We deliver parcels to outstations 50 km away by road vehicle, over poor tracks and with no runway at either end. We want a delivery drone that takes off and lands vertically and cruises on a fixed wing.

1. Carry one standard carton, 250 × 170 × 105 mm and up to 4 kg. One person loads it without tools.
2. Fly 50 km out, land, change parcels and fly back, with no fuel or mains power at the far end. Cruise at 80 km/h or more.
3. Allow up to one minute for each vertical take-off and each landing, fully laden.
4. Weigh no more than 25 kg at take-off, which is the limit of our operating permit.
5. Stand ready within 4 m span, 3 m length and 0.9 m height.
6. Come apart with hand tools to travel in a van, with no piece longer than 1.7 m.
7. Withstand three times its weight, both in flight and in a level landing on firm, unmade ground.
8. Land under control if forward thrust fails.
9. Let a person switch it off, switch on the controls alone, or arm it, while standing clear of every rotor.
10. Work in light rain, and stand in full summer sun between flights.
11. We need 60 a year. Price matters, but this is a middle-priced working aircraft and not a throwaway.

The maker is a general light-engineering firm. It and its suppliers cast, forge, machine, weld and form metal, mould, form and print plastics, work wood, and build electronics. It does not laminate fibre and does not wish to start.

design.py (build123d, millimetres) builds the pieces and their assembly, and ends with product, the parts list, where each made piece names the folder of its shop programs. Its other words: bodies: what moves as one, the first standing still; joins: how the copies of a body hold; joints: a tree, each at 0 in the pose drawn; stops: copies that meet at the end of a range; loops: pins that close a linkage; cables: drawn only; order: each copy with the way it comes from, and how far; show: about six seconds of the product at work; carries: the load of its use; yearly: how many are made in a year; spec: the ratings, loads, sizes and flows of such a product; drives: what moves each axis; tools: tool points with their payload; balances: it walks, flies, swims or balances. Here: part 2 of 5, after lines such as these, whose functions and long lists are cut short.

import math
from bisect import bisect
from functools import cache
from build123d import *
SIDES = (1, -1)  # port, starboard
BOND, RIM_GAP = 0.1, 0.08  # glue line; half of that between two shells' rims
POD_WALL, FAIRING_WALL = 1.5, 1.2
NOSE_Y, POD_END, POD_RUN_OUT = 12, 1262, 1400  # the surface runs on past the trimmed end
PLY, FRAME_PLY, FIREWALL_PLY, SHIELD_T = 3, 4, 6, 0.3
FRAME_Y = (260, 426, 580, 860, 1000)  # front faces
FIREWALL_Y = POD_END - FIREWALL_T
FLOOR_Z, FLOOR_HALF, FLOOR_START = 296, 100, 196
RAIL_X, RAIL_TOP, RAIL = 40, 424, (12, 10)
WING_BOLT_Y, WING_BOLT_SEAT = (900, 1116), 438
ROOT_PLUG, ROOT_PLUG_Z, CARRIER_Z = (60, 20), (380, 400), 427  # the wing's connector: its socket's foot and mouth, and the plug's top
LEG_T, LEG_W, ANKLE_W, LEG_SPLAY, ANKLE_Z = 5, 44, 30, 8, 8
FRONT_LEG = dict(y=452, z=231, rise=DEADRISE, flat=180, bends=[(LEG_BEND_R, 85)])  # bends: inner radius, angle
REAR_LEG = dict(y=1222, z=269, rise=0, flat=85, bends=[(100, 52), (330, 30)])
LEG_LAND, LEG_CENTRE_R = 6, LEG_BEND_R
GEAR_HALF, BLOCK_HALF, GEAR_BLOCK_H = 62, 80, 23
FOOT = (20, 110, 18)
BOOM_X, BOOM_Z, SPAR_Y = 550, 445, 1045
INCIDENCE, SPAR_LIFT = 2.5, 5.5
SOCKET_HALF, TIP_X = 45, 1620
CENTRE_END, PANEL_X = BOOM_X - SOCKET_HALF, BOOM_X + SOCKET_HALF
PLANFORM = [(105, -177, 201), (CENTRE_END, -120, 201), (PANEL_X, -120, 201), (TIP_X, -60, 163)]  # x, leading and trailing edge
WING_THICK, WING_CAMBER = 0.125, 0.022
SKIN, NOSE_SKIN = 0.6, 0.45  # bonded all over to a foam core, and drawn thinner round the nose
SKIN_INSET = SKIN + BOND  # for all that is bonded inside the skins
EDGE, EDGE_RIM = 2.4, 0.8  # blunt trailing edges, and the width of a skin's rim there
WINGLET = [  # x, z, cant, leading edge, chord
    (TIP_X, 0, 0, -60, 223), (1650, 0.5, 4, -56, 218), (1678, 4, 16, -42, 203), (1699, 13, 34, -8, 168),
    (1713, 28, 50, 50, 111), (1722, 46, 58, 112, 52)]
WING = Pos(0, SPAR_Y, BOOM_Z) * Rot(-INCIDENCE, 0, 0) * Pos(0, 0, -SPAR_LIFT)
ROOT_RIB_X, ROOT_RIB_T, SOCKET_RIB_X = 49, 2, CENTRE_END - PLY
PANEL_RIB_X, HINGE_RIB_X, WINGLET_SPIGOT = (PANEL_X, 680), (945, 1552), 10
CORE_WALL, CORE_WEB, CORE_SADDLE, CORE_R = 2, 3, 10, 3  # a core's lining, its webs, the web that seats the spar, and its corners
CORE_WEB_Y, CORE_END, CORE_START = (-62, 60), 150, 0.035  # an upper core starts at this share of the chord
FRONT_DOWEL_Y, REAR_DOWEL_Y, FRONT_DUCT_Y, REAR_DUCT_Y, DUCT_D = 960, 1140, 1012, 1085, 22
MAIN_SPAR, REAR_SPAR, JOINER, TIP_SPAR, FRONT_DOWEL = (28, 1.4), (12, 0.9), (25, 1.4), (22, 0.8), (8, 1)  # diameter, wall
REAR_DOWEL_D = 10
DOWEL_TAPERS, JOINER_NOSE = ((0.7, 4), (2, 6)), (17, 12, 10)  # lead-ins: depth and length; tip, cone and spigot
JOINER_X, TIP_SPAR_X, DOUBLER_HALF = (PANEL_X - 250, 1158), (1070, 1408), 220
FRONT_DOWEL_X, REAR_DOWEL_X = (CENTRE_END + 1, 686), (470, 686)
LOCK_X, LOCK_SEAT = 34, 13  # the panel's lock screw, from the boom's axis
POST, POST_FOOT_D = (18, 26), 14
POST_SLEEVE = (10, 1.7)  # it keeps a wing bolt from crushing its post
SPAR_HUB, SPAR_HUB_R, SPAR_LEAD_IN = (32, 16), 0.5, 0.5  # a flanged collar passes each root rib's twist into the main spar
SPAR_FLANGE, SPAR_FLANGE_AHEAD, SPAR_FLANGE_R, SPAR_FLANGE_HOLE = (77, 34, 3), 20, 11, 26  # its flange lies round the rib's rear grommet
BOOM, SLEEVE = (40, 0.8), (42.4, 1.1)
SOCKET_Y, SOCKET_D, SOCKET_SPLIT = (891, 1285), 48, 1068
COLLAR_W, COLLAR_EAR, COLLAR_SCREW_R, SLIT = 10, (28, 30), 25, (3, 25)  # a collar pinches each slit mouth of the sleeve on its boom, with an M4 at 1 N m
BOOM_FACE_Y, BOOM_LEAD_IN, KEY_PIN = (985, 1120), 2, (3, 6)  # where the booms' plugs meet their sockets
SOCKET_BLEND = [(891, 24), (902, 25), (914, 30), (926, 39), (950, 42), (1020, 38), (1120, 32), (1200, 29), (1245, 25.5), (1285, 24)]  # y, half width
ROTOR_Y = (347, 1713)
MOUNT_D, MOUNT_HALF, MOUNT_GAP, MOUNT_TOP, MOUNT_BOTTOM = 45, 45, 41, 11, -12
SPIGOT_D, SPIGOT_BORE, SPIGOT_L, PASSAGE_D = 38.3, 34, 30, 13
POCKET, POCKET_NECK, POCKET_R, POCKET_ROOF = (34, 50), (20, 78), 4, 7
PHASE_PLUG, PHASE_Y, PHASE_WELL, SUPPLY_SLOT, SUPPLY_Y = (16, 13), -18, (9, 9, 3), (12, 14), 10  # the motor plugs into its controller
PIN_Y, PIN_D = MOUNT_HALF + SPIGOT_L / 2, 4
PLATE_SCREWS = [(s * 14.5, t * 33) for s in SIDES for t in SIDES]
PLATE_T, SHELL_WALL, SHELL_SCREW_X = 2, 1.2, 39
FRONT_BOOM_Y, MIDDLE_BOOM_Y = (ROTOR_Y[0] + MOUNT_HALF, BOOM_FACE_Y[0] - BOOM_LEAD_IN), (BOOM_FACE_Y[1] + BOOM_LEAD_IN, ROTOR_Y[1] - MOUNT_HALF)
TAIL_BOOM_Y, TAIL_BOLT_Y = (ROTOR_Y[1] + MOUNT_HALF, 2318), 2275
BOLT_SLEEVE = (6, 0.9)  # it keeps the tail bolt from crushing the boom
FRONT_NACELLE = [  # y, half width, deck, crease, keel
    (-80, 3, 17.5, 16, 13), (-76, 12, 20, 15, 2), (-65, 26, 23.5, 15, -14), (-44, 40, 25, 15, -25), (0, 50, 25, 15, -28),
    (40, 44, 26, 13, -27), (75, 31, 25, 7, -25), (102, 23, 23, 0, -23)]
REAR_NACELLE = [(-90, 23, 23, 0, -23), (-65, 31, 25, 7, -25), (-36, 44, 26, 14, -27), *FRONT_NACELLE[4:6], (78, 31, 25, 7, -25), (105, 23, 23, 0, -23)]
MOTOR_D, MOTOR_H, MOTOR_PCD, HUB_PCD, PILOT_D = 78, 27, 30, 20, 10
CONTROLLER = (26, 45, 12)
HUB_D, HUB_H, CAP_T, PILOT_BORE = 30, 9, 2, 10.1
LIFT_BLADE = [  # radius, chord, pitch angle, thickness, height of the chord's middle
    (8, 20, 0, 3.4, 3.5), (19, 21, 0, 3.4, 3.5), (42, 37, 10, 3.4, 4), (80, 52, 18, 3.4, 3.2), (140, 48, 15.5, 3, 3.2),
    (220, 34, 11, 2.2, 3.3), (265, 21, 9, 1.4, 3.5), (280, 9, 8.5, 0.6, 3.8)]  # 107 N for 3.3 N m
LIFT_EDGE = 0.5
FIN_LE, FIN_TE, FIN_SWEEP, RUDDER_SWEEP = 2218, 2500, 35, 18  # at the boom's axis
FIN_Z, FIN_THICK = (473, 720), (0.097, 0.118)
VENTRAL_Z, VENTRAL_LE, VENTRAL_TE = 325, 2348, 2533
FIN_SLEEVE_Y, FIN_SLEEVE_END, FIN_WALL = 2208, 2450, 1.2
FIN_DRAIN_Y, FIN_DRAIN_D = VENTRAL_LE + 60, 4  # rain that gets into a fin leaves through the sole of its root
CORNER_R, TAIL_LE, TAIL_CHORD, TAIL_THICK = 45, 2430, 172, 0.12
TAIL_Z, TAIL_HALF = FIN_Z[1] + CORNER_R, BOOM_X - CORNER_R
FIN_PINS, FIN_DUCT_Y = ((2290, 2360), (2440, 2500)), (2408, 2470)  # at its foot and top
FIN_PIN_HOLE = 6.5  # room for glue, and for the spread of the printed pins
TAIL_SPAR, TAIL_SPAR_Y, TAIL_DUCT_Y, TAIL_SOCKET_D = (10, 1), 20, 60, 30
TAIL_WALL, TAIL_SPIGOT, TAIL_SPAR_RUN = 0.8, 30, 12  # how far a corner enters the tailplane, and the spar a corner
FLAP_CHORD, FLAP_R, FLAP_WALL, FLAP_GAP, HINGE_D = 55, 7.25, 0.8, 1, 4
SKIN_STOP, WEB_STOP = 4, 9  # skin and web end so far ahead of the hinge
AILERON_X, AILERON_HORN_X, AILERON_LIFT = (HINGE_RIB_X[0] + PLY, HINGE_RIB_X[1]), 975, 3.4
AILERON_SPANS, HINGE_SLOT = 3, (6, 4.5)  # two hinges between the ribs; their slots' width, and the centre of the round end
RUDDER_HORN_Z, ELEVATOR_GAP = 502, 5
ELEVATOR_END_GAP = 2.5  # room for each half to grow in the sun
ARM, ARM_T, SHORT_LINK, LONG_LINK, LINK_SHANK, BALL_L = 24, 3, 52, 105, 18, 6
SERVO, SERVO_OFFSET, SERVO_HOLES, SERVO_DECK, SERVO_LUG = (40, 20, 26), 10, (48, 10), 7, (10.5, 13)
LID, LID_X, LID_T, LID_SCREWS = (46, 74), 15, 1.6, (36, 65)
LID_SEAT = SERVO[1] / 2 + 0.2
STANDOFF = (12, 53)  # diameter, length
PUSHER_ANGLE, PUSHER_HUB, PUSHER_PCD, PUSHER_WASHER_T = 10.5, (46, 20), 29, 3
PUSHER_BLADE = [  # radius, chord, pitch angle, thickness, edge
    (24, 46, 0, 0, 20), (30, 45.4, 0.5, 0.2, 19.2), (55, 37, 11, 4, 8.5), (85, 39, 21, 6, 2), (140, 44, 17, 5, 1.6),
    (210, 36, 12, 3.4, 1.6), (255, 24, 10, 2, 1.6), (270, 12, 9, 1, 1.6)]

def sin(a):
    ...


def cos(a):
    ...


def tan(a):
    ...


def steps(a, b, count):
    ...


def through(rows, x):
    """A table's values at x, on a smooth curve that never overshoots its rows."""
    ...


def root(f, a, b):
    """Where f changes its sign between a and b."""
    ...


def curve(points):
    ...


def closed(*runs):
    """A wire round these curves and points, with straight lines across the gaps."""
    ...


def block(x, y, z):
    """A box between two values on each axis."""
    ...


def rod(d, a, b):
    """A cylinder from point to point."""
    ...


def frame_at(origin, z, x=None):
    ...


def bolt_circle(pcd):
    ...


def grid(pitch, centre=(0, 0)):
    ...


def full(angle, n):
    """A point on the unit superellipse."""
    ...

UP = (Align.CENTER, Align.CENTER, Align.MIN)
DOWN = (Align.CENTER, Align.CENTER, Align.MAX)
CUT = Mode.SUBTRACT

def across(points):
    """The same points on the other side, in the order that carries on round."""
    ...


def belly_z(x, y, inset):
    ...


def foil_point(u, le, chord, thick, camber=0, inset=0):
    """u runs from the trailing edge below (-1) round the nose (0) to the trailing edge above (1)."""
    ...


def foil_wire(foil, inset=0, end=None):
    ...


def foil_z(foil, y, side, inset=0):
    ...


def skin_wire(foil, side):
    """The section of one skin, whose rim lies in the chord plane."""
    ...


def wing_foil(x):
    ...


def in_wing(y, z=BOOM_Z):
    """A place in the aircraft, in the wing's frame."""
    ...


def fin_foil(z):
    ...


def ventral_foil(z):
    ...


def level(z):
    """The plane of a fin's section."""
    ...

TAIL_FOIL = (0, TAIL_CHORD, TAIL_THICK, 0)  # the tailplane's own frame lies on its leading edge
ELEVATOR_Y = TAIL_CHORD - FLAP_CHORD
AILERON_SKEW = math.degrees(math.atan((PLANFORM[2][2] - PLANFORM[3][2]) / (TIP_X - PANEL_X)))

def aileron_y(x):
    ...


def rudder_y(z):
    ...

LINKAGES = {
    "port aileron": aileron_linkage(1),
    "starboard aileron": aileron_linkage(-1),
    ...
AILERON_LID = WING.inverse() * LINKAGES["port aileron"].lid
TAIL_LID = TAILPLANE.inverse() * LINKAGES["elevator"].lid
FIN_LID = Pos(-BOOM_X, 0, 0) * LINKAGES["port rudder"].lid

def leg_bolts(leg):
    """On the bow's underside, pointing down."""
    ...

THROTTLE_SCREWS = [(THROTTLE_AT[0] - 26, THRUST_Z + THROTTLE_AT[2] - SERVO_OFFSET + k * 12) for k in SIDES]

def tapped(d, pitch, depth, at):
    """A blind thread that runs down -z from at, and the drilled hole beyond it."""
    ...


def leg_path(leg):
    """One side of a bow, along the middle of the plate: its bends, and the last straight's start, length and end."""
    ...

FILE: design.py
def leg_bow(leg):
    arcs, knee, shin, ankle = leg_path(leg)
    normal, rise = Vector(cos(LEG_SPLAY), sin(LEG_SPLAY)), leg["rise"]
    on = lambda centre, radius, a: centre + Vector(-sin(a), cos(a)) * radius
    outer = [Edge.make_three_point_arc(*(on(c, r + LEG_T, a) for a in steps(a0, a1, 2))) for c, r, a0, a1 in arcs]
    inner = [Edge.make_three_point_arc(*(on(c, r, a) for a in steps(a1, a0, 2))) for c, r, a0, a1 in arcs[::-1]]
    keel = Vector(0, leg["z"] + LEG_CENTRE_R / cos(rise))
    vee = lambda r, a0, a1: Edge.make_three_point_arc(*(on(keel, -r, a) for a in steps(a0, a1, 2))) if rise else on(keel, -r, 0)
    side = closed(vee(LEG_CENTRE_R, 0, rise), *outer, ankle + normal * LEG_T / 2, ankle - normal * LEG_T / 2, *inner, vee(LEG_CENTRE_R + LEG_T, rise, 0))
    with BuildPart() as bow:
        extrude(Plane.XZ * Face(side), LEG_W / 2, both=True)
        with BuildSketch(Plane((ankle.X, 0, ankle.Y), x_dir=(0, 1, 0), z_dir=(normal.X, 0, normal.Y))):
            Polygon((ANKLE_W / 2, 0), (LEG_W, 0), (LEG_W, shin), (LEG_W / 2, shin), align=None)
            mirror(about=Plane.YZ)
        extrude(amount=LEG_T, both=True, mode=CUT)
        mirror(about=Plane.YZ)
        with Locations(*[Pos(0, -leg["y"], 0) * at for at in leg_bolts(leg)]):
            Cylinder(2.75, 4 * LEG_T, mode=CUT)
    return bow.part


def make_front_leg_bow():
    return leg_bow(FRONT_LEG)


def make_rear_leg_bow():
    return leg_bow(REAR_LEG)


def belly_pad(leg, inset, flat, half=GEAR_HALF, end=None):
    """A pad between the belly, at that inset, and a face that is given by its heights at the middle and the ends."""
    sections = []
    for y in steps(leg["y"] - LEG_W / 2, end or leg["y"] + LEG_W / 2, 2):
        side = [(x, y - leg["y"], belly_z(x, y, inset)) for x in steps(0, half, 8)]
        corners = [(x, y - leg["y"], flat[bool(x)]) for x in (half, 0, -half)]
        sections.append(closed(curve(across(side)), curve(side), *corners))
    return Solid.make_loft(sections)


def gear_shoe(leg):
    """It seats the bow on the belly."""
    lift = 0.04 * bool(leg["rise"])
    with BuildPart() as shoe:
        add(belly_pad(leg, -BOND, (leg["z"] + lift, leg["z"] + lift + GEAR_HALF * tan(leg["rise"]))))
        with Locations(*[Pos(0, -leg["y"], 0) * at for at in leg_bolts(leg)]):
            Cylinder(2.75, 60, mode=CUT)
    return shoe.part


INSERT_RISE = 25  # top of the inserts above the bow's underside


def gear_block(leg, top, end=None):
    """Bonded into the belly against a frame, with four inserts."""
    bolts = [Pos(0, -leg["y"], 0) * at for at in leg_bolts(leg)]
    with BuildPart() as pad:
        add(belly_pad(leg, POD_WALL + BOND, (top, top), BLOCK_HALF, end))
        with Locations(*[at * Pos(0, 0, 8 - INSERT_RISE) for at in bolts]):
            Cylinder(3, 30, align=DOWN, mode=CUT)
            Cylinder(2.75, 60, mode=CUT)
        with BuildSketch(Plane.XY.offset(leg["z"] + 12)):
            RectangleRounded(66, LEG_W - 10, 5)
        extrude(amount=30, mode=CUT)
    return pad.part


def make_front_gear_shoe():
    return gear_shoe(FRONT_LEG)


def make_rear_gear_shoe():
    return gear_shoe(REAR_LEG)


def make_front_gear_block():
    return gear_block(FRONT_LEG, FRONT_LEG["z"] + GEAR_BLOCK_H)


def make_rear_gear_block():
    return gear_block(REAR_LEG, FLOOR_Z, FIREWALL_Y)


def make_foot():
    with BuildPart() as foot:
        with BuildSketch(Plane.YZ):
            side = [(FOOT[1] / 2 - 8, 0), (FOOT[1] / 2, 4), (FOOT[1] / 2 - 4, 7), (ANKLE_W / 2 + 6, FOOT[2])]
            Polygon(*side, *across(side), align=None)
        extrude(amount=FOOT[0] / 2, both=True)
        with BuildSketch():
            Ellipse(FOOT[0] / 2 - 1, FOOT[1] / 2 + 6)
        extrude(amount=FOOT[2], mode=Mode.INTERSECT)
        with Locations(Pos(0, 0, ANKLE_Z) * Rot(0, -LEG_SPLAY, 0)):
            Box(LEG_T + 2 * BOND, ANKLE_W + 2.6, 20, align=UP, mode=CUT)
    return foot.part


# ================================================================ Wing
def wing_skin(stations, side):
    """Its rim stops half a glue line short of the chord plane."""
    shell = Solid.make_loft([Plane.YZ.offset(x) * skin_wire(wing_foil(x), side) for x in stations], ruled=True)
    return shell.split(Plane((0, 0, side * RIM_GAP), z_dir=(0, 0, side)), Keep.TOP)


def wing_inside(x0, x1):
    return Solid.make_loft([Plane.YZ.offset(x) * foil_wire(wing_foil(x), SKIN_INSET) for x in (x0, x1)], ruled=True)


CENTRE_STATIONS, PANEL_STATIONS = (-CENTRE_END, -PLANFORM[0][0], PLANFORM[0][0], CENTRE_END), (PANEL_X + BOND, TIP_X - BOND)
TRIM_R = 2  # the router's corner
ROOT_PLUG_Y = FRAME_Y[4] + FRAME_PLY + ROOT_PLUG[1] / 2


def centre_skin_holes(side):
    """Above, for the heads of the wing bolts; below, for their posts and for the cables."""
    with BuildSketch() as holes:
        with Locations(*[(s * RAIL_X, in_wing(y, RAIL_TOP + 5 if side < 0 else 470)[0]) for s in SIDES for y in WING_BOLT_Y]):
            Circle(POST_FOOT_D / 2 + (1.5 if side < 0 else 0.5))
        if side < 0:
            with Locations((0, in_wing(ROOT_PLUG_Y, RAIL_TOP)[0])):
                RectangleRounded(ROOT_PLUG[0] + 2, ROOT_PLUG[1] + 1, TRIM_R + 0.2)
            with Locations((0, in_wing(REAR_DUCT_Y, RAIL_TOP)[0])):
                RectangleRounded(60, DUCT_D, 6)
    return holes.sketch


def centre_skin(side):
    with BuildPart() as skin:
        add(wing_skin(CENTRE_STATIONS, side))
        extrude(centre_skin_holes(side), 50, both=True, mode=CUT)
    return skin.part


def make_upper_centre_skin():
    return centre_skin(1)


def make_lower_centre_skin():
    return centre_skin(-1)


def panel_skin_holes(side):
    """The aileron's notch and, below, the servo's window."""
    with BuildSketch() as holes:
        (x0, x1), back = AILERON_X, PLANFORM[0][2] + 20
        Polygon((x0, aileron_y(x0) - SKIN_STOP), (x1, aileron_y(x1) - SKIN_STOP), (x1, back), (x0, back), align=None)
        if side < 0:
            with Locations((SERVO_CENTRE.X, SERVO_CENTRE.Y)):
                Rectangle(LID[0] + 1.2, LID[1] + 1.2, rotation=-AILERON_SKEW)
        fillet(holes.vertices(), TRIM_R + 0.2)
    return holes.sketch


@cache
def panel_skin(side):
    with BuildPart() as skin:
        add(wing_skin(PANEL_STATIONS, side))
        extrude(panel_skin_holes(side), 50, both=True, mode=CUT)
    return skin.part


def make_upper_port_skin():
    return panel_skin(1)


def make_lower_port_skin():
    return panel_skin(-1)


def make_upper_starboard_skin():
    return mirror(panel_skin(1), Plane.YZ)


def make_lower_starboard_skin():
    return mirror(panel_skin(-1), Plane.YZ)


def wing_rib(x, holes, windows=(), thickness=PLY):
    """A rib with its inboard face at x. holes: y in the aircraft and diameter; windows: from and to, in the wing."""
    foil = wing_foil(x + thickness)
    with BuildPart() as rib:
        with BuildSketch():
            add(Face(foil_wire(foil, SKIN_INSET, foil[0] + foil[1] - 18)))
            for y, d in holes:
                with Locations(in_wing(y)):
                    Circle(d / 2, mode=CUT)
            for y0, y1 in windows:
                low, high = [[foil_z(foil, y, side, SKIN + 5) for y in (y0, y1)] for side in (-1, 1)]
                with Locations(((y0 + y1) / 2, (max(low) + min(high)) / 2)):
                    SlotOverall(y1 - y0, min(min(high) - max(low), y1 - y0 - 1), mode=CUT)
        extrude(amount=thickness)
    return rib.part


seat = lambda y, tube: (y, tube[0] + 2 * BOND)
REAR_DUCT = (REAR_DUCT_Y, DUCT_D)
CENTRE_HOLES = [seat(SPAR_Y, MAIN_SPAR), seat(REAR_DOWEL_Y, REAR_SPAR), (FRONT_DUCT_Y, DUCT_D), REAR_DUCT]
DOWEL_HOLES = [seat(SPAR_Y, JOINER), seat(FRONT_DOWEL_Y, FRONT_DOWEL), seat(REAR_DOWEL_Y, (REAR_DOWEL_D,))]
web_front = lambda x: aileron_y(x) - WEB_STOP - PLY - BOND


def make_root_rib():
    """7075 plate: it carries the pod from the wing bolts to the spar."""
    return wing_rib(ROOT_RIB_X, CENTRE_HOLES, [(-128, -92), (-86, -52), (110, 160)], ROOT_RIB_T)


SPAR_COLLAR_HOLES = [seat(0, MAIN_SPAR), (REAR_DUCT_Y - SPAR_Y, SPAR_FLANGE_HOLE)]


def spar_flange():
    with BuildSketch() as flange:
        with Locations((SPAR_FLANGE[0] / 2 - SPAR_FLANGE_AHEAD, 0)):
            RectangleRounded(*SPAR_FLANGE[:2], SPAR_FLANGE_R)
    return flange.sketch


def make_spar_collar():
    """Its hub is bonded on the main spar, and its flange, with x aft, on a root rib's inboard face."""
    with BuildPart() as collar:
        extrude(spar_flange(), SPAR_FLANGE[2])
        Cylinder(SPAR_HUB[0] / 2, SPAR_HUB[1], align=UP)
        fillet(collar.faces().filter_by(Plane.XY).sort_by(Axis.Z)[1].inner_wires().edges(), SPAR_HUB_R)
        for x, d in SPAR_COLLAR_HOLES:
            with Locations((x, 0, 0)):
                Hole(d / 2)
        chamfer(collar.edges().group_by(Axis.Z)[-1].sort_by(SortBy.RADIUS)[0], SPAR_LEAD_IN)
    return collar.part


def make_socket_rib():
    return wing_rib(SOCKET_RIB_X, CENTRE_HOLES, [(-100, -55), (110, 150)])


def make_panel_rib():
    return wing_rib(PANEL_RIB_X[0], DOWEL_HOLES + [REAR_DUCT], [(-70, -22)])


def make_dowel_rib():
    return wing_rib(PANEL_RIB_X[1], DOWEL_HOLES, [(-70, -22), (22, 80)])


def hinge_rib(x):
    """It runs aft from the cores, and carries an end of the hinge rod."""
    with BuildPart() as rib:
        add(wing_rib(x, []))
        split(bisect_by=Plane.YZ.offset(web_front(x) + BOND), keep=Keep.TOP)
        with Locations((aileron_y(x + PLY / 2), AILERON_LIFT, PLY)):
            Hole(HINGE_D / 2 + BOND)
    return rib.part


def make_inner_hinge_rib():
    return hinge_rib(HINGE_RIB_X[0])


def make_outer_hinge_rib():
    return hinge_rib(HINGE_RIB_X[1])


def make_plug_carrier():
    """It lies between the root ribs and holds the wing's plug."""
    with BuildPart() as carrier:
        with BuildSketch():
            Rectangle(2 * ROOT_RIB_X, ROOT_PLUG[1] + 8)
            RectangleRounded(ROOT_PLUG[0] - 4, ROOT_PLUG[1] - 6, 2, mode=CUT)
        extrude(amount=PLY)
    return carrier.part


# Cores of rigid PVC foam line the skins, tie them to each other and to the spar, and space the ribs. They part level with the spar,
# so that the lower one laps the skins' seam at the nose. x: stations; back: the rear wall; seat: x and diameter
CORE_FLOOR = SKIN_INSET + CORE_WALL
INNER_CORE = dict(x=(ROOT_RIB_X + ROOT_RIB_T + BOND, PLANFORM[0][0], SOCKET_RIB_X - BOND), webs=CORE_WEB_Y, back=lambda x: CORE_END,
                  seat=[(0, MAIN_SPAR[0]), (BOOM_X, MAIN_SPAR[0])])
OUTER_CORE = dict(x=(PANEL_RIB_X[1] + PLY + BOND, TIP_X - WINGLET_SPIGOT - BOND), webs=CORE_WEB_Y[1:], back=web_front,
                  seat=[(PANEL_X, JOINER[0]), (JOINER_X[1] + 2, JOINER[0]), (JOINER_X[1] + 22, TIP_SPAR[0]), (TIP_X, TIP_SPAR[0])])
SERVO_CENTRE = (AILERON_LID * Pos(LID_X, 0, -LID_SEAT)).position
SERVO_NOTCH = (LID[0] + 8, 14.5)  # the upper core's web is cut back over the aileron's servo: width, and height


def core_start(x):
    le, chord, *_ = wing_foil(x)
    return le + CORE_START * chord


def core_cells(core, x):
    """From and to, for each cell between the nose, the webs and the rear wall."""
    webs = sorted([(0, CORE_SADDLE), *((y, CORE_WEB) for y in core["webs"])])
    walls = [core_start(x) + CORE_WEB, *(y + s * w / 2 for y, w in webs for s in (-1, 1)), core["back"](x) - CORE_WEB]
    return list(zip(walls[::2], walls[1::2]))


def cell_corners(foil, side, walls, radius):
    """Where on the aerofoil a round of this radius meets the floor, if it touches each wall."""
    return [root(lambda u: foil_point(u, *foil, CORE_FLOOR + radius)[0] - y, 0.05 * side, side) for y in (walls[0] + radius, walls[1] - radius)]


def cell_section(foil, side, walls):
    corners = cell_corners(foil, side, walls, CORE_R)
    floor = curve([foil_point(u, *foil, CORE_FLOOR) for u in steps(*corners, 8)])
    front, rear = [(y, foil_point(u, *foil, CORE_FLOOR + CORE_R)[1]) for y, u in zip(walls, corners)]
    return closed((walls[0], -side * 30), Edge.make_tangent_arc(front, (0, side), floor @ 0), floor, Edge.make_tangent_arc(floor @ 1, floor % 1, rear), (walls[1], -side * 30))


def servo_window(gap=0):
    """The outline of the aileron servo's frame, seen from above."""
    with BuildSketch() as window:
        with Locations((SERVO_CENTRE.X, SERVO_CENTRE.Y)):
            RectangleRounded(LID[0] + 8 + 2 * gap, LID[1] + 7 + 2 * gap, 7 + gap, rotation=-AILERON_SKEW)
    return window.sketch


def wing_core(core, side):
    xs, ends = core["x"], (core["x"][0] - 1, *core["x"][1:-1], core["x"][-1] + 1)
    along = lambda stations, section: Solid.make_loft([Plane.YZ.offset(x) * section(x) for x in stations], ruled=True)
    with BuildPart() as half:
        add(along(xs, lambda x: foil_wire(wing_foil(x), SKIN_INSET)))
        with BuildSketch(Plane.XY.offset(SPAR_LIFT + side * BOND / 2)):
            Polygon(*[(x, core_start(x) if side > 0 else PLANFORM[0][1] - 1) for x in ends], *[(x, core["back"](x)) for x in ends[::-1]], align=None)
        extrude(amount=side * 40, mode=Mode.INTERSECT)
        for k in range(len(core["webs"]) + 2):
            add(along(ends, lambda x: cell_section(wing_foil(x), side, core_cells(core, x)[k])), mode=CUT)
        with BuildSketch(Plane.XY.offset(SPAR_LIFT)):
            Polygon((core["seat"][0][0], 0), (core["seat"][-1][0], 0), *[(x, d / 2 + BOND) for x, d in core["seat"][::-1]], align=None)
        revolve(axis=Axis((0, 0, SPAR_LIFT), (1, 0, 0)), mode=CUT)
        if core is OUTER_CORE and side < 0:
            extrude(servo_window(BOND), 30, both=True, mode=CUT)
        elif core is OUTER_CORE:
            with Locations((SERVO_CENTRE.X, CORE_WEB_Y[1])):
                Box(SERVO_NOTCH[0], 4 * CORE_WEB, SERVO_NOTCH[1], align=UP, mode=CUT)
    return half.part


def make_upper_port_inner_core():
    return wing_core(INNER_CORE, 1)


def make_lower_port_inner_core():
    return wing_core(INNER_CORE, -1)


def make_upper_port_outer_core():
    return wing_core(OUTER_CORE, 1)


def make_lower_port_outer_core():
    return wing_core(OUTER_CORE, -1)


def make_upper_starboard_inner_core():
    return mirror(wing_core(INNER_CORE, 1), Plane.YZ)


def make_lower_starboard_inner_core():
    return mirror(wing_core(INNER_CORE, -1), Plane.YZ)


def make_upper_starboard_outer_core():
    return mirror(wing_core(OUTER_CORE, 1), Plane.YZ)


def make_lower_starboard_outer_core():
    return mirror(wing_core(OUTER_CORE, -1), Plane.YZ)


WEB_X = (AILERON_X[0] + 0.2, AILERON_X[1] - 0.2)


def make_aileron_web():
    """It closes the wing ahead of the aileron."""
    corner = lambda x, side: ((x - WEB_X[0]) / cos(AILERON_SKEW), min((foil_z(wing_foil(x), aileron_y(x) - WEB_STOP - d, side, SKIN_INSET) for d in (0, PLY)), key=abs))
    with BuildPart() as web:
        with BuildSketch():
            Polygon(corner(WEB_X[0], -1), corner(WEB_X[1], -1), corner(WEB_X[1], 1), corner(WEB_X[0], 1), align=None)
        extrude(amount=PLY / 2, both=True)
    return web.part


def tube(size, length, holes=()):
    """Along z from 0, with cross holes along x: (z, diameter)."""
    with BuildPart() as piece:
        with BuildSketch():
            Circle(size[0] / 2)
            if len(size) > 1:
                Circle(size[0] / 2 - size[1], mode=CUT)
        extrude(amount=length)
        for z, d in holes:
            add(rod(d, (-size[0], 0, z), (size[0], 0, z)), mode=CUT)
    return piece.part


span = lambda ends: ends[1] - ends[0]
HINGE_RUN = 6  # a hinge rod's end in its seat
KEY_PIN_Z, KEY_HOLE = 6, KEY_PIN[0] + 0.1  # a pin sets each boom connector's depth and turn, so far from its face
DOWEL_PLAY = 0.5  # the collars hold the booms, and the dowels back them up
TUBES = {  # size, length, cross holes
    "Main spar": (MAIN_SPAR, 2 * PANEL_X - 2, ()),
    "Spar doubler": (JOINER, 2 * DOUBLER_HALF, ()),
    "Rear spar": (REAR_SPAR, 2 * CENTRE_END - 0.6, ()),
    "Joiner": (JOINER, span(JOINER_X), ()),
    "Tip spar": (TIP_SPAR, span(TIP_SPAR_X), ()),
    "Tail spar": (TAIL_SPAR, 2 * (TAIL_HALF + TAIL_SPAR_RUN), ()),
    "Aileron hinge rod": ((HINGE_D,), span(AILERON_X) + 2 * HINGE_RUN, ()),
    "Elevator hinge rod": ((HINGE_D,), 2 * (TAIL_HALF + HINGE_RUN), ()),
    "Rudder hinge rod": ((HINGE_D,), round(span(FIN_Z) / cos(RUDDER_SWEEP)) + 2 * HINGE_RUN, ()),
    "Boom sleeve": (SLEEVE, span(SOCKET_Y), [(y - SOCKET_Y[0], d) for y, d in (
        (FRONT_DOWEL_Y, FRONT_DOWEL[0] + 0.2), (FRONT_DUCT_Y, DUCT_D), (SPAR_Y, MAIN_SPAR[0] + 0.5), (REAR_DUCT_Y, DUCT_D), (REAR_DOWEL_Y, REAR_DOWEL_D + 0.2),
        (BOOM_FACE_Y[0] + KEY_PIN_Z, KEY_HOLE), (BOOM_FACE_Y[1] - KEY_PIN_Z, KEY_HOLE))]),
    "Front boom": (BOOM, span(FRONT_BOOM_Y), [(y - FRONT_BOOM_Y[0], d) for y, d in (
        (ROTOR_Y[0] + PIN_Y, PIN_D + 0.1), (FRONT_DOWEL_Y, FRONT_DOWEL[0] + DOWEL_PLAY), (BOOM_FACE_Y[0] - KEY_PIN_Z, KEY_HOLE))]),
    "Middle boom": (BOOM, span(MIDDLE_BOOM_Y), [(y - MIDDLE_BOOM_Y[0], d) for y, d in (
        (BOOM_FACE_Y[1] + KEY_PIN_Z, KEY_HOLE), (REAR_DOWEL_Y, REAR_DOWEL_D + DOWEL_PLAY), (ROTOR_Y[1] - PIN_Y, PIN_D + 0.1))]),
    "Tail boom": (BOOM, span(TAIL_BOOM_Y), [(SPIGOT_L / 2, PIN_D + 0.1), (TAIL_BOLT_Y - TAIL_BOOM_Y[0], BOLT_SLEEVE[0] + 0.1)]),
    "Bolt sleeve": (BOLT_SLEEVE, BOOM[0] - 0.5, ()),
    "Post sleeve": (POST_SLEEVE, WING_BOLT_SEAT - RAIL_TOP, ()),
}


def make_main_spar():
    return tube(*TUBES["Main spar"])


def make_spar_doubler():
    return tube(*TUBES["Spar doubler"])


def make_rear_spar():
    return tube(*TUBES["Rear spar"])


def make_joiner():
    return tube(*TUBES["Joiner"])


def make_tip_spar():
    return tube(*TUBES["Tip spar"])


def dowel(size, length, taper, holes=()):
    """Its tip, at z = 0, is tapered."""
    with BuildPart() as pin:
        add(tube(size, length, holes))
        add(turned((size[0] / 2 - taper[0], 0), (size[0], 0), (size[0], taper[1]), (size[0] / 2, taper[1])), mode=CUT)
    return pin.part


def make_front_dowel():
    return dowel(FRONT_DOWEL, span(FRONT_DOWEL_X), DOWEL_TAPERS[0])


def make_joiner_nose():
    """It leads the joiner into the main spar."""
    (tip, cone, spigot), r, bore = JOINER_NOSE, JOINER[0] / 2 - 0.1, JOINER[0] / 2 - JOINER[1] - BOND
    return turned((tip / 2 - 1.2, -cone), (tip / 2, -cone), (r, 0), (bore, 0), (bore, spigot - 0.5), (bore - 0.5, spigot), (bore - 1.2, spigot), (bore - 1.2, 0))


LOCK_IN_DOWEL = BOOM_X + LOCK_X - REAR_DOWEL_X[0]


def make_rear_dowel():
    return dowel((REAR_DOWEL_D,), span(REAR_DOWEL_X), DOWEL_TAPERS[1], [(LOCK_IN_DOWEL, 4)])  # M4 for the lock screw


def make_aileron_hinge_rod():
    return tube(*TUBES["Aileron hinge rod"])


def wing_post(y):
    """A hard point between the skins for one M6 wing bolt."""
    with BuildPart() as post:
        add(Pos(0, -y, 0) * WING * wing_inside(-POST[0] / 2, POST[0] / 2))
        Box(2 * POST[0], POST[1], 1000, mode=Mode.INTERSECT)
        add(rod(POST_FOOT_D, (0, 0, RAIL_TOP), (0, 0, BOOM_Z)))
        with Locations((0, 0, 500)):
            CounterBoreHole(POST_SLEEVE[0] / 2 + BOND, 6.5, 500 - WING_BOLT_SEAT, 100)
    return post.part


def make_front_wing_post():
    return wing_post(WING_BOLT_Y[0])


def make_rear_wing_post():
    return wing_post(WING_BOLT_Y[1])


def make_post_sleeve():
    return tube(*TUBES["Post sleeve"])


@cache
def winglet():
    def section(row, inset=0, solid_nose=0):
        x, z, cant, le, chord = row
        return Plane((x, 0, z), x_dir=(0, 1, 0), z_dir=(cos(cant), 0, sin(cant))) * foil_wire((le + solid_nose, chord - solid_nose, WING_THICK, WING_CAMBER), inset)

    with BuildPart() as tip:
        add(Solid.make_loft([section(row) for row in WINGLET]))
        extrude(Face(section(WINGLET[0], SKIN_INSET)), WINGLET_SPIGOT, dir=(-1, 0, 0))
        rows = [(TIP_X + 3, *WINGLET[0][1:]), *WINGLET[1:5]]
        add(Solid.make_loft([section(row, wall, nose) for row, wall, nose in zip(rows, (1.2, 1.2, 1.2, 1.5, 1.5), (2, 2, 3, 6, 8))]), mode=CUT)
        extrude(Face(section((TIP_X + 5, *WINGLET[0][1:]), 2.2)), 16, dir=(-1, 0, 0), mode=CUT)
    return tip.part


def make_port_winglet():
    return winglet()


def make_starboard_winglet():
    return mirror(winglet(), Plane.YZ)


# ================================================================ Boom sockets
def oval(y, half, top, widest, bottom, n=2):
    ring = [full(a, n) for a in steps(-90, 270, 24)[:-1]]
    points = [Vector(half * c, y, widest + s * (top - widest if s > 0 else widest - bottom)) for c, s in ring]
    return Wire([Edge.make_spline(points, periodic=True, parameters=steps(0, 1, 24))])


@cache
def boom_socket():
    """A piece of wing blended into the boom's sleeve. Its frame lies on the boom's axis, level with the nose."""
    wing, foil, r = Pos(0, 0, -BOOM_Z) * WING, wing_foil(BOOM_X), SOCKET_D / 2
    stations = steps(SOCKET_Y[0], 951, 6) + steps(951, SOCKET_Y[1], 10)[1:]
    cross = lambda y, d, reach=SOCKET_HALF: rod(d, (-reach, y, 0), (reach, y, 0))
    with BuildPart() as room:
        extrude(Face(wing * (Plane.YZ * foil_wire(foil, 1.3))), SOCKET_HALF - 2.5, both=True)
        add([cross(FRONT_DOWEL_Y, 13), cross(SPAR_Y, 34), cross(REAR_DOWEL_Y, 16), block((-50, 50), (SOCKET_SPLIT - 1.5, SOCKET_SPLIT + 1.5), (-40, 40))], mode=CUT)
        add(rod(SOCKET_D - 1, (0, FRONT_DUCT_Y - 14, 0), (0, REAR_DUCT_Y + 14, 0)), mode=CUT)  # its narrower ducts keep the cables off the sleeve's edges
        add([rod(11, (s * LOCK_X, REAR_DOWEL_Y, 0), (s * LOCK_X, REAR_DOWEL_Y, -30)) for s in SIDES], mode=CUT)
    with BuildPart() as socket:
        extrude(Face(wing * (Plane.YZ * foil_wire(foil))), SOCKET_HALF, both=True)
        add(Solid.make_loft([oval(y, through(SOCKET_BLEND, y)[0], r, 0, -r) for y in stations]))
        add(room.part, mode=CUT)
        add(rod(SLEEVE[0] + 2 * BOND, (0, SOCKET_Y[0], 0), (0, SOCKET_Y[1], 0)), mode=CUT)
        for y, inward in zip(SOCKET_Y, SIDES):  # room for the collar, and for the sleeve's slit mouth to close
            add([rod(d, (0, y - inward, 0), (0, y + inward * depth, 0)) for d, depth in ((2 * SOCKET_D, COLLAR_W + 0.2), (SLEEVE[0] + 1, SLIT[1]))], mode=CUT)
        add([Solid.make_cone(d / 2 + 0.8, d / 2, 0.8, Plane((s * SOCKET_HALF, y, 0), z_dir=(-s, 0, 0))) for y, d in DOWEL_HOLES[1:] for s in SIDES], mode=CUT)
        add([cross(*hole) for hole in (*DOWEL_HOLES[1:], seat(SPAR_Y, MAIN_SPAR), (FRONT_DUCT_Y, DUCT_D - 4), (REAR_DUCT_Y, DUCT_D - 4), (1178, 7))], mode=CUT)
        add([rod(DUCT_D, (s * (r + 1), y, 0), (s * SOCKET_HALF, y, 0)) for s in SIDES for y in (FRONT_DUCT_Y, REAR_DUCT_Y)], mode=CUT)
        with Locations(*[frame_at((s * LOCK_X, REAR_DOWEL_Y, -30), (0, 0, -1)) for s in SIDES]):
            CounterBoreHole(2.25, 4.1, 30 - LOCK_SEAT, 30)
    return socket.part


def make_front_boom_socket():
    with BuildPart() as front:
        add(boom_socket())
        split(bisect_by=Plane.XZ.offset(-SOCKET_SPLIT), keep=Keep.TOP)
    return front.part


def make_rear_boom_socket():
    with BuildPart() as rear:
        add(boom_socket())
        split(bisect_by=Plane.XZ.offset(-SOCKET_SPLIT), keep=Keep.BOTTOM)
    return rear.part


def make_boom_sleeve():
    """Both mouths are slit underneath."""
    with BuildPart() as sleeve:
        add(tube(*TUBES["Boom sleeve"]))
        with BuildSketch(Plane.XZ):
            with Locations((0, 0), (0, span(SOCKET_Y))):
                SlotOverall(2 * SLIT[1], SLIT[0], rotation=90)
        extrude(amount=-SLEEVE[0], mode=CUT)
    return sleeve.part


COLLAR_BORE = SLEEVE[0] + 0.06

def collar_outline():
    with BuildSketch() as outline:
        Circle(SOCKET_D / 2)
        Rectangle(*COLLAR_EAR, align=(Align.CENTER, Align.MIN))
        fillet(outline.vertices().group_by(Axis.Y)[-2], 3.2)
        fillet(outline.vertices().group_by(Axis.Y)[-1], 1.5)
    return outline.sketch


def make_boom_collar():
    """Its ear, along y, hangs under the boom; the screw's head lies toward x."""
    with BuildPart() as collar:
        with BuildSketch():
            add(collar_outline())
            Circle(COLLAR_BORE / 2, mode=CUT)
            Rectangle(SLIT[0], SOCKET_D, align=(Align.CENTER, Align.MIN), mode=CUT)
        extrude(amount=COLLAR_W / 2, both=True)
        add([rod(d, (0, COLLAR_SCREW_R, 0), (s * COLLAR_EAR[0], COLLAR_SCREW_R, 0)) for s, d in zip(SIDES, (4.3, 4))], mode=CUT)  # M4
    return collar.part


def make_front_boom():
    return tube(*TUBES["Front boom"])


def make_middle_boom():
    return tube(*TUBES["Middle boom"])


def make_tail_boom():
    return tube(*TUBES["Tail boom"])


def make_bolt_sleeve():
    return tube(*TUBES["Bolt sleeve"])


# ================================================================ Motor pods. Their frame lies on the boom's axis under the motor; inside them, y runs toward the wing
def wiring_pocket():
    with BuildSketch() as pocket:
        Rectangle(*POCKET)
        Rectangle(*POCKET_NECK)
        fillet(pocket.vertices(), POCKET_R - 0.8)
    return pocket.sketch


PLATE_THREAD = 8


def motor_mount(ends):
    """A barrel that sinks the motor into the boom and houses its plug and leads; ends: where it has a spigot."""
    with BuildPart() as mount:
        add(rod(MOUNT_D, (0, -MOUNT_HALF if -1 in ends else -MOUNT_GAP, 0), (0, MOUNT_HALF, 0)))
        for s in ends:
            with BuildSketch():
                r, end = SPIGOT_D / 2, MOUNT_HALF + SPIGOT_L
                corners = [(SPIGOT_BORE / 2, MOUNT_HALF), (r, MOUNT_HALF), (r, end - 0.8), (r - 0.8, end), (SPIGOT_BORE / 2, end)]
                Polygon(*[(x, s * y) for x, y in corners[::s]], align=None)
            revolve(axis=Axis.Y)
            add(rod(PASSAGE_D, (0, s * MOUNT_HALF, 0), (0, s * (POCKET_NECK[1] / 2 - POCKET_R), 0)), mode=CUT)
            add(rod(PIN_D + 0.1, (-MOUNT_D, s * PIN_Y, 0), (MOUNT_D, s * PIN_Y, 0)), mode=CUT)
        for z in ((MOUNT_TOP, MOUNT_D), (-MOUNT_D, MOUNT_BOTTOM)):
            add(block((-MOUNT_D, MOUNT_D), (-MOUNT_GAP, MOUNT_GAP), z), mode=CUT)
        extrude(Plane.XY.offset(MOUNT_BOTTOM) * wiring_pocket(), POCKET_ROOF - MOUNT_BOTTOM, mode=CUT)
        with BuildSketch(Plane.XY.offset(MOUNT_TOP)):
            with Locations(*bolt_circle(MOTOR_PCD)):
                Circle(2.25)
            with Locations((0, PHASE_Y)):
                Circle(PHASE_PLUG[0] / 2 + 0.5)
        extrude(amount=POCKET_ROOF - MOUNT_TOP, mode=CUT)
        for x, y in PLATE_SCREWS:
            add(tapped(3, 0.5, PLATE_THREAD, frame_at((x, y, MOUNT_BOTTOM), (0, 0, -1))), mode=CUT)
    return mount.part


def make_front_motor_mount():
    return motor_mount((1,))


def make_rear_motor_mount():
    return motor_mount(SIDES)


def make_cooling_plate():
    """The controller hangs under it, and the motor's socket stands in it."""
    with BuildPart() as plate:
        with BuildSketch():
            RectangleRounded(39, 2 * MOUNT_GAP - 2, 4)
            with Locations(*PLATE_SCREWS):
                Circle(1.7, mode=CUT)
            with Locations((0, PHASE_Y)):
                Circle(PHASE_PLUG[0] / 2 + BOND, mode=CUT)
            with Locations((0, SUPPLY_Y)):
                RectangleRounded(*SUPPLY_SLOT, 3, mode=CUT)
        extrude(amount=PLATE_T)
    return plate.part


PLATE_SCREW_SEAT, SHELL_SCREW_SEAT = -22, -3


@cache
def nacelle(front):
    rows = FRONT_NACELLE if front else REAR_NACELLE
    y0, y1 = rows[0][0], rows[-1][0]

    rows = [*([] if front else [(y0 - 40, *rows[0][1:])]), *rows, (y1 + 40, *rows[-1][1:])]  # the surface runs on along the boom

    def body(inset):
        start, end = rows[0][0] + 3 * inset, rows[-1][0]
        sizes = [(y, *through(rows, y)) for y in [start + (end - start) * t ** (1.6 if front else 1) for t in steps(0, 1, 26)]]
        lean = lambda y: inset * math.hypot(1, through(rows, y + 0.5)[0] - through(rows, y - 0.5)[0])
        return Solid.make_loft([oval(y, w - lean(y), top - inset, mid, low + lean(y), 2 + 0.4 * min(abs(mid) / 12, 1)) for y, w, top, mid, low in sizes])

    with BuildPart() as room:
        add(body(SHELL_WALL))
        add(block((-60, 60), (y0 + 3, y1 - 4), (-40, 40)), mode=Mode.INTERSECT)
        add([rod(9, (x, y, MOUNT_BOTTOM - PLATE_T), (x, y, -40)) for x, y in PLATE_SCREWS], mode=CUT)
        add([block((s * (SHELL_SCREW_X - 4.2), s * 60), (-4.2, 4.2), (-40, MOUNT_TOP - 2)) for s in SIDES], mode=CUT)
    with BuildPart() as shell:
        add(body(0))
        add(block((-60, 60), (y0 - front, y1), (-40, 40)), mode=Mode.INTERSECT)
        add(room.part, mode=CUT)
        for y in (y1,) if front else (y0, y1):
            add(rod(BOOM[0] + 0.4, (0, y - 10, 0), (0, y + 10, 0)), mode=CUT)
        add(rod(MOTOR_D + 4, (0, 0, MOUNT_TOP + 1), (0, 0, 40)), mode=CUT)
        with BuildSketch(Plane.XY.offset(-20)):
            RectangleRounded(CONTROLLER[0] + 5, CONTROLLER[1] + 5, 3)  # the controller's back lies open, and the cooling air leaves round it
        extrude(amount=-20, mode=CUT)
        with Locations(*[frame_at((x, y, -40), (0, 0, -1)) for x, y in PLATE_SCREWS]):
            CounterBoreHole(1.7, 3.2, 40 + PLATE_SCREW_SEAT, 30)
        for s in SIDES:
            add([rod(d, (s * SHELL_SCREW_X, 0, -40), (s * SHELL_SCREW_X, 0, z)) for d, z in ((6.2, SHELL_SCREW_SEAT), (3.2, 0), (2.3, MOUNT_TOP))], mode=CUT)
    return shell.part


def nacelle_half(front, keep):
    with BuildPart() as half:
        add(nacelle(front))
        split(bisect_by=Plane.XY, keep=keep)
    return half.part


def make_front_pod_top():
    return nacelle_half(True, Keep.TOP)


def make_front_pod_hull():
    return nacelle_half(True, Keep.BOTTOM)


def make_rear_pod_top():
    return nacelle_half(False, Keep.TOP)


def make_rear_pod_hull():
    return nacelle_half(False, Keep.BOTTOM)


# ================================================================ Propellers. Blades lie along x, and thrust is along +z
def blade_section(r, chord, pitch, back, face, edge, z):
    """back and face: how far the upper and the lower side bulge beyond the blunt edges."""
    bulge = lambda t: 6.75 * t * (1 - t) ** 2 * 0.5 + 2 * t * (1 - t)
    side = lambda off, swell: curve([(r, chord * (0.5 - t), z + chord * (0.5 - t) * tan(pitch) + off + swell * bulge(t)) for t in steps(0, 1, 8)[::1 if off > 0 else -1]])
    return closed(side(edge / 2, back), side(-edge / 2, -face))


@cache
def lift_rotor():
    stations = steps(LIFT_BLADE[0][0], 250, 22) + steps(250, LIFT_BLADE[-1][0], 4)[1:]
    sections = []
    for r in stations:
        chord, pitch, thick, z = through(LIFT_BLADE, r)
        sections.append(blade_section(r, chord, pitch, thick, 0.1, LIFT_EDGE, z))
    with BuildPart() as rotor:
        Cylinder(HUB_D / 2, HUB_H, align=UP)
        with PolarLocations(0, 2):
            add(Solid.make_loft(sections))
        Hole(PILOT_BORE / 2)
        with Locations(*bolt_circle(HUB_PCD)):
            Hole(1.65)
    return rotor.part


def make_anticlockwise_rotor():
    return lift_rotor()


def make_clockwise_rotor():
    return mirror(lift_rotor(), Plane.XZ)


def clamp_plate(d, thickness, pcd, hole, centre):
    with BuildPart() as plate:
        with BuildSketch():
            Circle(d / 2)
            Circle(centre / 2, mode=CUT)
            with Locations(*bolt_circle(pcd)):
                Circle(hole / 2, mode=CUT)
        extrude(amount=thickness)
    return plate.part


def make_rotor_cap():
    return clamp_plate(HUB_D, CAP_T, HUB_PCD, 3.4, 6)


def make_pusher_washer():
    return clamp_plate(PUSHER_HUB[0] - 2, PUSHER_WASHER_T, PUSHER_PCD, 5.5, PILOT_D)


def pusher_blade():
    sections = []
    for r in steps(PUSHER_BLADE[0][0], 96, 9) + steps(96, 250, 8)[1:] + steps(250, PUSHER_BLADE[-1][0], 3)[1:]:
        chord, pitch, thick, edge = through(PUSHER_BLADE, r)
        sections.append(blade_section(r, chord, pitch, 0.75 * thick, 0.25 * thick, edge, PUSHER_HUB[1] / 2))
    return Solid.make_loft(sections)


def make_pusher_propeller():
    with BuildPart() as propeller:
        Box(2 * PUSHER_BLADE[0][0], *PUSHER_HUB, align=UP)
        with PolarLocations(0, 2):
            add(pusher_blade().mirror(Plane.XZ))
        with BuildSketch():
            Circle(PILOT_D / 2 + 0.1)
            with Locations(*bolt_circle(PUSHER_PCD)):
                Circle(2.75)
        extrude(amount=PUSHER_HUB[1], mode=CUT)
    return propeller.part


STANDOFF_THREAD = 13


def make_engine_standoff():
    with BuildPart() as standoff:
        Cylinder(STANDOFF[0] / 2, STANDOFF[1], align=UP)
        chamfer(standoff.edges().filter_by(GeomType.CIRCLE), 0.5)
        add(tapped(5, 0.8, STANDOFF_THREAD, Pos(0, 0, STANDOFF[1])) + tapped(5, 0.8, STANDOFF_THREAD, Rot(180, 0, 0)), mode=CUT)
    return standoff.part


# ================================================================ Servo seats
LID_HOLES = grid(LID_SCREWS, (LID_X, 0))


def lid_seat(at):
    """What a servo and its lid take out of their seat: recess, window and pilot holes."""
    with BuildPart() as room:
        with BuildSketch(Plane.XY.offset(-LID_SEAT)):
            with Locations((LID_X, 0)):
                RectangleRounded(LID[0] + 0.6, LID[1] + 0.6, 3)
        extrude(amount=-8)
        add(block((-5, 36), (-28.2, 28.2), (-LID_SEAT, 4)))
        add([rod(1.75, (x, y, -LID_SEAT), (x, y, 4)) for x, y in LID_HOLES])
    return at * room.part


def lid_pad(at, margin, z0, z1):
    with BuildPart() as pad:
        with BuildSketch(Plane.XY.offset(z0)):
            with Locations((LID_X, 0)):
                RectangleRounded(LID[0] + 2 * margin, LID[1] + 2 * margin, 3 + margin)
        extrude(amount=z1 - z0)
    return at * pad.part


SERVO_SCREWS = grid(SERVO_HOLES, (-SERVO_OFFSET, 0))


def make_servo_lid():
    with BuildPart() as lid:
        with BuildSketch(Plane.XY.offset(-LID_SEAT)):
            with Locations((LID_X, 0)):
                RectangleRounded(*LID, 3)
            SlotOverall(50, ARM_T + 1.4, rotation=90, mode=CUT)
            with Locations(*LID_HOLES):
                Circle(1.25, mode=CUT)
        extrude(amount=-LID_T)
        for s in SIDES:
            add(block((SERVO_LUG[1], SERVO_LUG[1] + 8), (s * (SERVO[0] / 2 + 0.3), s * 27.6), (-LID_SEAT, SERVO[1] / 2 - 1)))
        add([rod(2.3, (SERVO_LUG[1], y, z), (SERVO_LUG[1] + 8, y, z)) for y, z in grid(SERVO_HOLES)], mode=CUT)
    return lid.part


@cache
def aileron_servo_frame():
    with BuildPart() as frame:
        add(lid_pad(AILERON_LID, 6, -15, -LID_SEAT + 6))
        extrude(servo_window(), 30, both=True, mode=Mode.INTERSECT)
        add(wing_inside(AILERON_HORN_X - 25, AILERON_HORN_X + 55), mode=Mode.INTERSECT)
        add(lid_seat(AILERON_LID), mode=CUT)
    return frame.part


def make_port_servo_frame():
    return aileron_servo_frame()


def make_starboard_servo_frame():
    return mirror(aileron_servo_frame(), Plane.YZ)


def make_throttle_bracket():
    """In the servo's frame; its back lies on the firewall."""
    back = LINKAGES["throttle"].shaft.position.Y - POD_END
    with BuildPart() as bracket:
        add(block((-SERVO_OFFSET - 27.6, -SERVO_OFFSET + 27.6), (LID_SEAT, back), (-SERVO_DECK - SERVO[2] + 2, -SERVO_LUG[1])))
        for s in SIDES:
            add(block((-SERVO_OFFSET + s * (SERVO[0] / 2 + 0.3), -SERVO_OFFSET + s * 27.6), (-SERVO[1] / 2, LID_SEAT), (-SERVO_LUG[1] - 8, -SERVO_LUG[1])))
        add([rod(2.3, (x, y, -SERVO_LUG[1]), (x, y, -SERVO_LUG[1] - 8)) for x, y in SERVO_SCREWS], mode=CUT)
        for x, z in THROTTLE_SCREWS:
            add(LINKAGES["throttle"].case.inverse() * rod(2.3, (x, POD_END, z), (x, POD_END + 12, z)), mode=CUT)
    return bracket.part


# ================================================================ Control surfaces. x runs along the hinge, y aft
FLAP_FLANK = math.degrees(math.asin((FLAP_R - EDGE / 2) / FLAP_CHORD))  # half of the wedge's angle


def flap_section():
    def wedge(r, tail):
        touch = (r * sin(FLAP_FLANK), r * cos(FLAP_FLANK))
        end = (tail, touch[1] - (tail - touch[0]) * tan(FLAP_FLANK))
        return Face(closed(Edge.make_three_point_arc(touch, (-r, 0), (touch[0], -touch[1])), (end[0], -end[1]), end))

    with BuildSketch() as section:
        add(wedge(FLAP_R, FLAP_CHORD))
        add(wedge(FLAP_R - FLAP_WALL, FLAP_CHORD - 8), mode=CUT)
        Rectangle(FLAP_WALL, 2 * FLAP_R - FLAP_WALL)
        with Locations((24, 0)):
            Rectangle(FLAP_WALL, 2 * (FLAP_R - 24 * sin(FLAP_FLANK)) - FLAP_WALL)
        Circle(HINGE_D / 2 + 0.15 + FLAP_WALL)
        Circle(HINGE_D / 2 + 0.15, mode=CUT)
    return section.sketch


SURFACES = {  # length along the hinge, mitre
    "Aileron": (round(span(AILERON_X) / cos(AILERON_SKEW) - 2 * FLAP_GAP), AILERON_SKEW),
    "Elevator half": (TAIL_HALF - ELEVATOR_END_GAP - ELEVATOR_GAP / 2, 0),
    "Rudder": (round((span(FIN_Z) - 4 * FLAP_GAP) / cos(RUDDER_SWEEP)), RUDDER_SWEEP),
}


def surface(length, mitre):
    with BuildPart() as flap:
        extrude(Plane.YZ.offset(-30) * flap_section(), length + 60, dir=(1, 0, 0))
        split(bisect_by=Plane((0, 0, 0), z_dir=(cos(mitre), sin(mitre), 0)), keep=Keep.TOP)
        split(bisect_by=Plane((length, 0, 0), z_dir=(cos(mitre), sin(mitre), 0)), keep=Keep.BOTTOM)
    return flap.part


AILERON_HINGES = steps(0, SURFACES["Aileron"][0], AILERON_SPANS)[1:-1]


def make_aileron():
    with BuildPart() as aileron:
        add(surface(*SURFACES["Aileron"]))
        with BuildSketch():
            with Locations(*[(x, HINGE_SLOT[1] - FLAP_R) for x in AILERON_HINGES]):
                SlotCenterToCenter(2 * FLAP_R, HINGE_SLOT[0], rotation=90)
        extrude(amount=2 * FLAP_R, both=True, mode=CUT)
    return aileron.part


def make_elevator_half():
    return surface(*SURFACES["Elevator half"])


def make_rudder():
    return surface(*SURFACES["Rudder"])


def make_horn():
    flank = lambda y: -(FLAP_R + 1) / cos(FLAP_FLANK) + y * tan(FLAP_FLANK)
    with BuildPart() as horn:
        with Locations(Rot(FLAP_FLANK, 0, 0)):
            add(block((-12, 12), (10, 36), (-FLAP_R - 0.05, -FLAP_R - 1.6)))
        with BuildSketch(Plane.YZ):
            Polygon((-3, -ARM + 3), (3, -ARM - 3), (34, flank(34)), (11, flank(11)), align=None)
            with Locations((0, -ARM)):
                Circle(4.5)
                Circle(1.55, mode=CUT)
        extrude(amount=ARM_T / 2, both=True)
    return horn.part


# ================================================================ Tail
def fin_section(z, inset=0, end=None):
    return level(z) * foil_wire(fin_foil(z), inset, end)


def along_hinge(d, y, z, start, end):
    """A rod parallel to the rudder's hinge."""
    way = Vector(0, sin(RUDDER_SWEEP), cos(RUDDER_SWEEP))
    return rod(d, Vector(0, y, z) + way * start, Vector(0, y, z) + way * end)


def make_fin_root():
    """The boom's socket with the fin that hangs below it."""
    r, floor, top = SOCKET_D / 2 - 1, TAIL_BOOM_Y[1], FIN_Z[0]
    blade = lambda inset, z0, z1: Solid.make_loft([level(z0) * foil_wire(ventral_foil(z0), inset), fin_section(BOOM_Z, inset), fin_section(z1, inset)], ruled=True)

    def sleeve(inset, start):
        with BuildPart() as body:
            with BuildSketch(Plane.XY.offset(BOOM_Z)):
                taper = Edge.make_spline([Vector(r - inset, floor + 4), Vector(4 - inset, FIN_SLEEVE_END)], tangents=[Vector(0, 1), Vector(-0.22, 1)])
                add(Face(closed((0, start), *([(r - inset, start)] if start < floor + 4 else []), taper, (0, FIN_SLEEVE_END))))
            revolve(axis=Axis((0, 0, BOOM_Z), (0, 1, 0)))
        return body.part.rotate(Axis((0, 0, BOOM_Z), (0, 1, 0)), 90)

    with BuildPart() as room:
        add(blade(FIN_WALL - 0.1, VENTRAL_Z + 1.5, top - 2.5))
        add(sleeve(FIN_WALL, floor + 4))
        add(rod(2 * r - 1, (0, FIN_SLEEVE_Y, BOOM_Z), (0, floor + 3, BOOM_Z)), mode=CUT)
        add(along_hinge(11, rudder_y(top), top, -11, 0), mode=CUT)
    with BuildPart() as fin:
        add(blade(0, VENTRAL_Z, top))
        add(sleeve(0, FIN_SLEEVE_Y))
        add(rod(10, (-r - 1, TAIL_BOLT_Y, BOOM_Z), (r + 1, TAIL_BOLT_Y, BOOM_Z)))
        add(room.part, mode=CUT)
        add([rod(BOOM[0] + 0.3, (0, FIN_SLEEVE_Y, BOOM_Z), (0, floor, BOOM_Z)), rod(TAIL_SOCKET_D + 2 * BOND, (0, floor, BOOM_Z), (0, floor + 6, BOOM_Z))], mode=CUT)
        add(rod(4.2, (-30, TAIL_BOLT_Y, BOOM_Z), (30, TAIL_BOLT_Y, BOOM_Z)), mode=CUT)
        add([along_hinge(6, y, top, -1.2, 6) for y in FIN_PINS[0]])
        add([along_hinge(HINGE_D + 2 * BOND, rudder_y(top), top, -HINGE_RUN - 0.5, 3), along_hinge(11, FIN_DUCT_Y[0], top, -6, 4)], mode=CUT)
        add(rod(FIN_DRAIN_D, (0, FIN_DRAIN_Y, VENTRAL_Z), (0, FIN_DRAIN_Y, VENTRAL_Z + 2 * FIN_WALL)), mode=CUT)
    return fin.part


@cache
def fin():
    """The port fin, with its servo's seat on the inner face."""
    cove = lambda z: rudder_y(z) - WEB_STOP / cos(RUDDER_SWEEP)
    cell = lambda z0, z1: Solid.make_loft([fin_section(z, FIN_WALL, cove(z) - 1.4) for z in (z0, z1)], ruled=True)
    (z0, z1), middle = FIN_Z, 610
    with BuildPart() as blade:
        add(Solid.make_loft([fin_section(z, 0, cove(z)) for z in FIN_Z], ruled=True))
        add([cell(z0 + 2.5, middle - 0.6), cell(middle + 0.6, z1 - 2.5)], mode=CUT)
        add(lid_pad(FIN_LID, 2, -LID_SEAT - LID_T + 0.3, -LID_SEAT + 5.5))
        add(lid_seat(FIN_LID), mode=CUT)
        add([along_hinge(FIN_PIN_HOLE, y, z, -5, 5) for ys, z in zip(FIN_PINS, FIN_Z) for y in ys], mode=CUT)
        add(rod(11, *[(0, FIN_DUCT_Y[0] + span(FIN_DUCT_Y) * t, z0 + span(FIN_Z) * t) for t in (-0.02, 1.02)]), mode=CUT)
    return blade.part


FIN_SPAN = Rot(-RUDDER_SWEEP, 0, 0)  # a fin's own frame has z along the rudder's hinge


def make_port_fin():
    with BuildPart() as blade:
        add(FIN_SPAN.inverse() * fin())
    return blade.part


def make_starboard_fin():
    return mirror(make_port_fin(), Plane.YZ)


def tail_cell(gap):
    """What fits inside the tailplane, behind its spar."""
    with BuildSketch() as cell:
        add(Face(foil_wire(TAIL_FOIL, TAIL_WALL + gap, TAIL_WEB_Y - TAIL_WALL - gap)))
        with Locations((TAIL_SPAR_Y + TAIL_SPAR[0] / 2 + 2 * TAIL_WALL + gap, 0)):
            Rectangle(TAIL_CHORD, TAIL_CHORD, align=(Align.MIN, Align.CENTER), mode=Mode.INTERSECT)
    return cell.sketch


@cache
def tail_corner():
    """The port bend from fin to tailplane, in the fin's frame."""
    low, high = fin_foil(FIN_Z[1]), (TAIL_LE, *TAIL_FOIL[1:])

    def bend(inset, a0, a1):
        sections = []
        for a in steps(a0, a1, 6):
            foil = [p + (q - p) * sin(a) for p, q in zip(low, high)]
            plane = Plane((CORNER_R * (cos(a) - 1), 0, FIN_Z[1] + CORNER_R * sin(a)), x_dir=(0, 1, 0), z_dir=(-sin(a), 0, cos(a)))
            sections.append(plane * foil_wire(foil, inset))
        return Solid.make_loft(sections)

    spanwise = lambda d, y, depth: rod(d, (-CORNER_R - 1, TAIL_LE + y, TAIL_Z), (-CORNER_R + depth, TAIL_LE + y, TAIL_Z))
    hinge = lambda d, depth: along_hinge(d, rudder_y(FIN_Z[1]), FIN_Z[1], -3, depth)
    with BuildPart() as room:
        add(bend(FIN_WALL - 0.1, 4, 86))
        add([spanwise(14, TAIL_SPAR_Y, TAIL_SPAR_RUN + 3), spanwise(8, ELEVATOR_Y, 9), hinge(8, 9)], mode=CUT)
    with BuildPart() as corner:
        add(bend(0, 0, 90))
        add(room.part, mode=CUT)
        add([along_hinge(6, y, FIN_Z[1], -6, 1.4) for y in FIN_PINS[1]])
        with BuildSketch(Plane((-CORNER_R, TAIL_LE, TAIL_Z), x_dir=(0, 1, 0), z_dir=(1, 0, 0))):  # a hollow spigot, lapped in the tailplane's rear cell
            add(tail_cell(BOND))
            add(tail_cell(BOND + FIN_WALL), mode=CUT)
        extrude(amount=-TAIL_SPIGOT)
        add([spanwise(TAIL_SPAR[0] + 2 * BOND, TAIL_SPAR_Y, TAIL_SPAR_RUN + 0.5), spanwise(HINGE_D + 2 * BOND, ELEVATOR_Y, HINGE_RUN + 0.5),
             spanwise(10, TAIL_DUCT_Y, 6), hinge(HINGE_D + 2 * BOND, HINGE_RUN + 0.8), along_hinge(11, FIN_DUCT_Y[1], FIN_Z[1], -4, 6)], mode=CUT)
    return corner.part


def make_port_tail_corner():
    return tail_corner()


def make_starboard_tail_corner():
    return mirror(tail_corner(), Plane.YZ)


def tail_window():
    centre = (TAIL_LID * Pos(LID_X, 0, 0)).position
    with BuildSketch() as window:
        with Locations((centre.X, centre.Y)):
            RectangleRounded(LID[0] + 4 + 2 * BOND, LID[1] + 4 + 2 * BOND, 5 + BOND)
    return window.sketch


TAIL_WEB_Y, WINDOW_FLOOR = ELEVATOR_Y - WEB_STOP, -6.2


def tail_section():
    with BuildSketch() as section:
        add(Face(foil_wire(TAIL_FOIL, 0, TAIL_WEB_Y)))
        add(Face(foil_wire(TAIL_FOIL, TAIL_WALL, TAIL_WEB_Y - TAIL_WALL)), mode=CUT)
        with Locations((TAIL_SPAR_Y, 0)):
            Rectangle(TAIL_WALL, 2 * foil_z(TAIL_FOIL, TAIL_SPAR_Y, 1, TAIL_WALL / 2))
            Circle(TAIL_SPAR[0] / 2 + BOND + TAIL_WALL)
            Circle(TAIL_SPAR[0] / 2 + BOND, mode=CUT)
    return section.sketch


def make_tailplane():
    with BuildPart() as tailplane:
        extrude(Plane.YZ * tail_section(), TAIL_HALF, both=True)
        extrude(Plane.XY.offset(WINDOW_FLOOR) * tail_window(), -10, mode=CUT)
    return tailplane.part
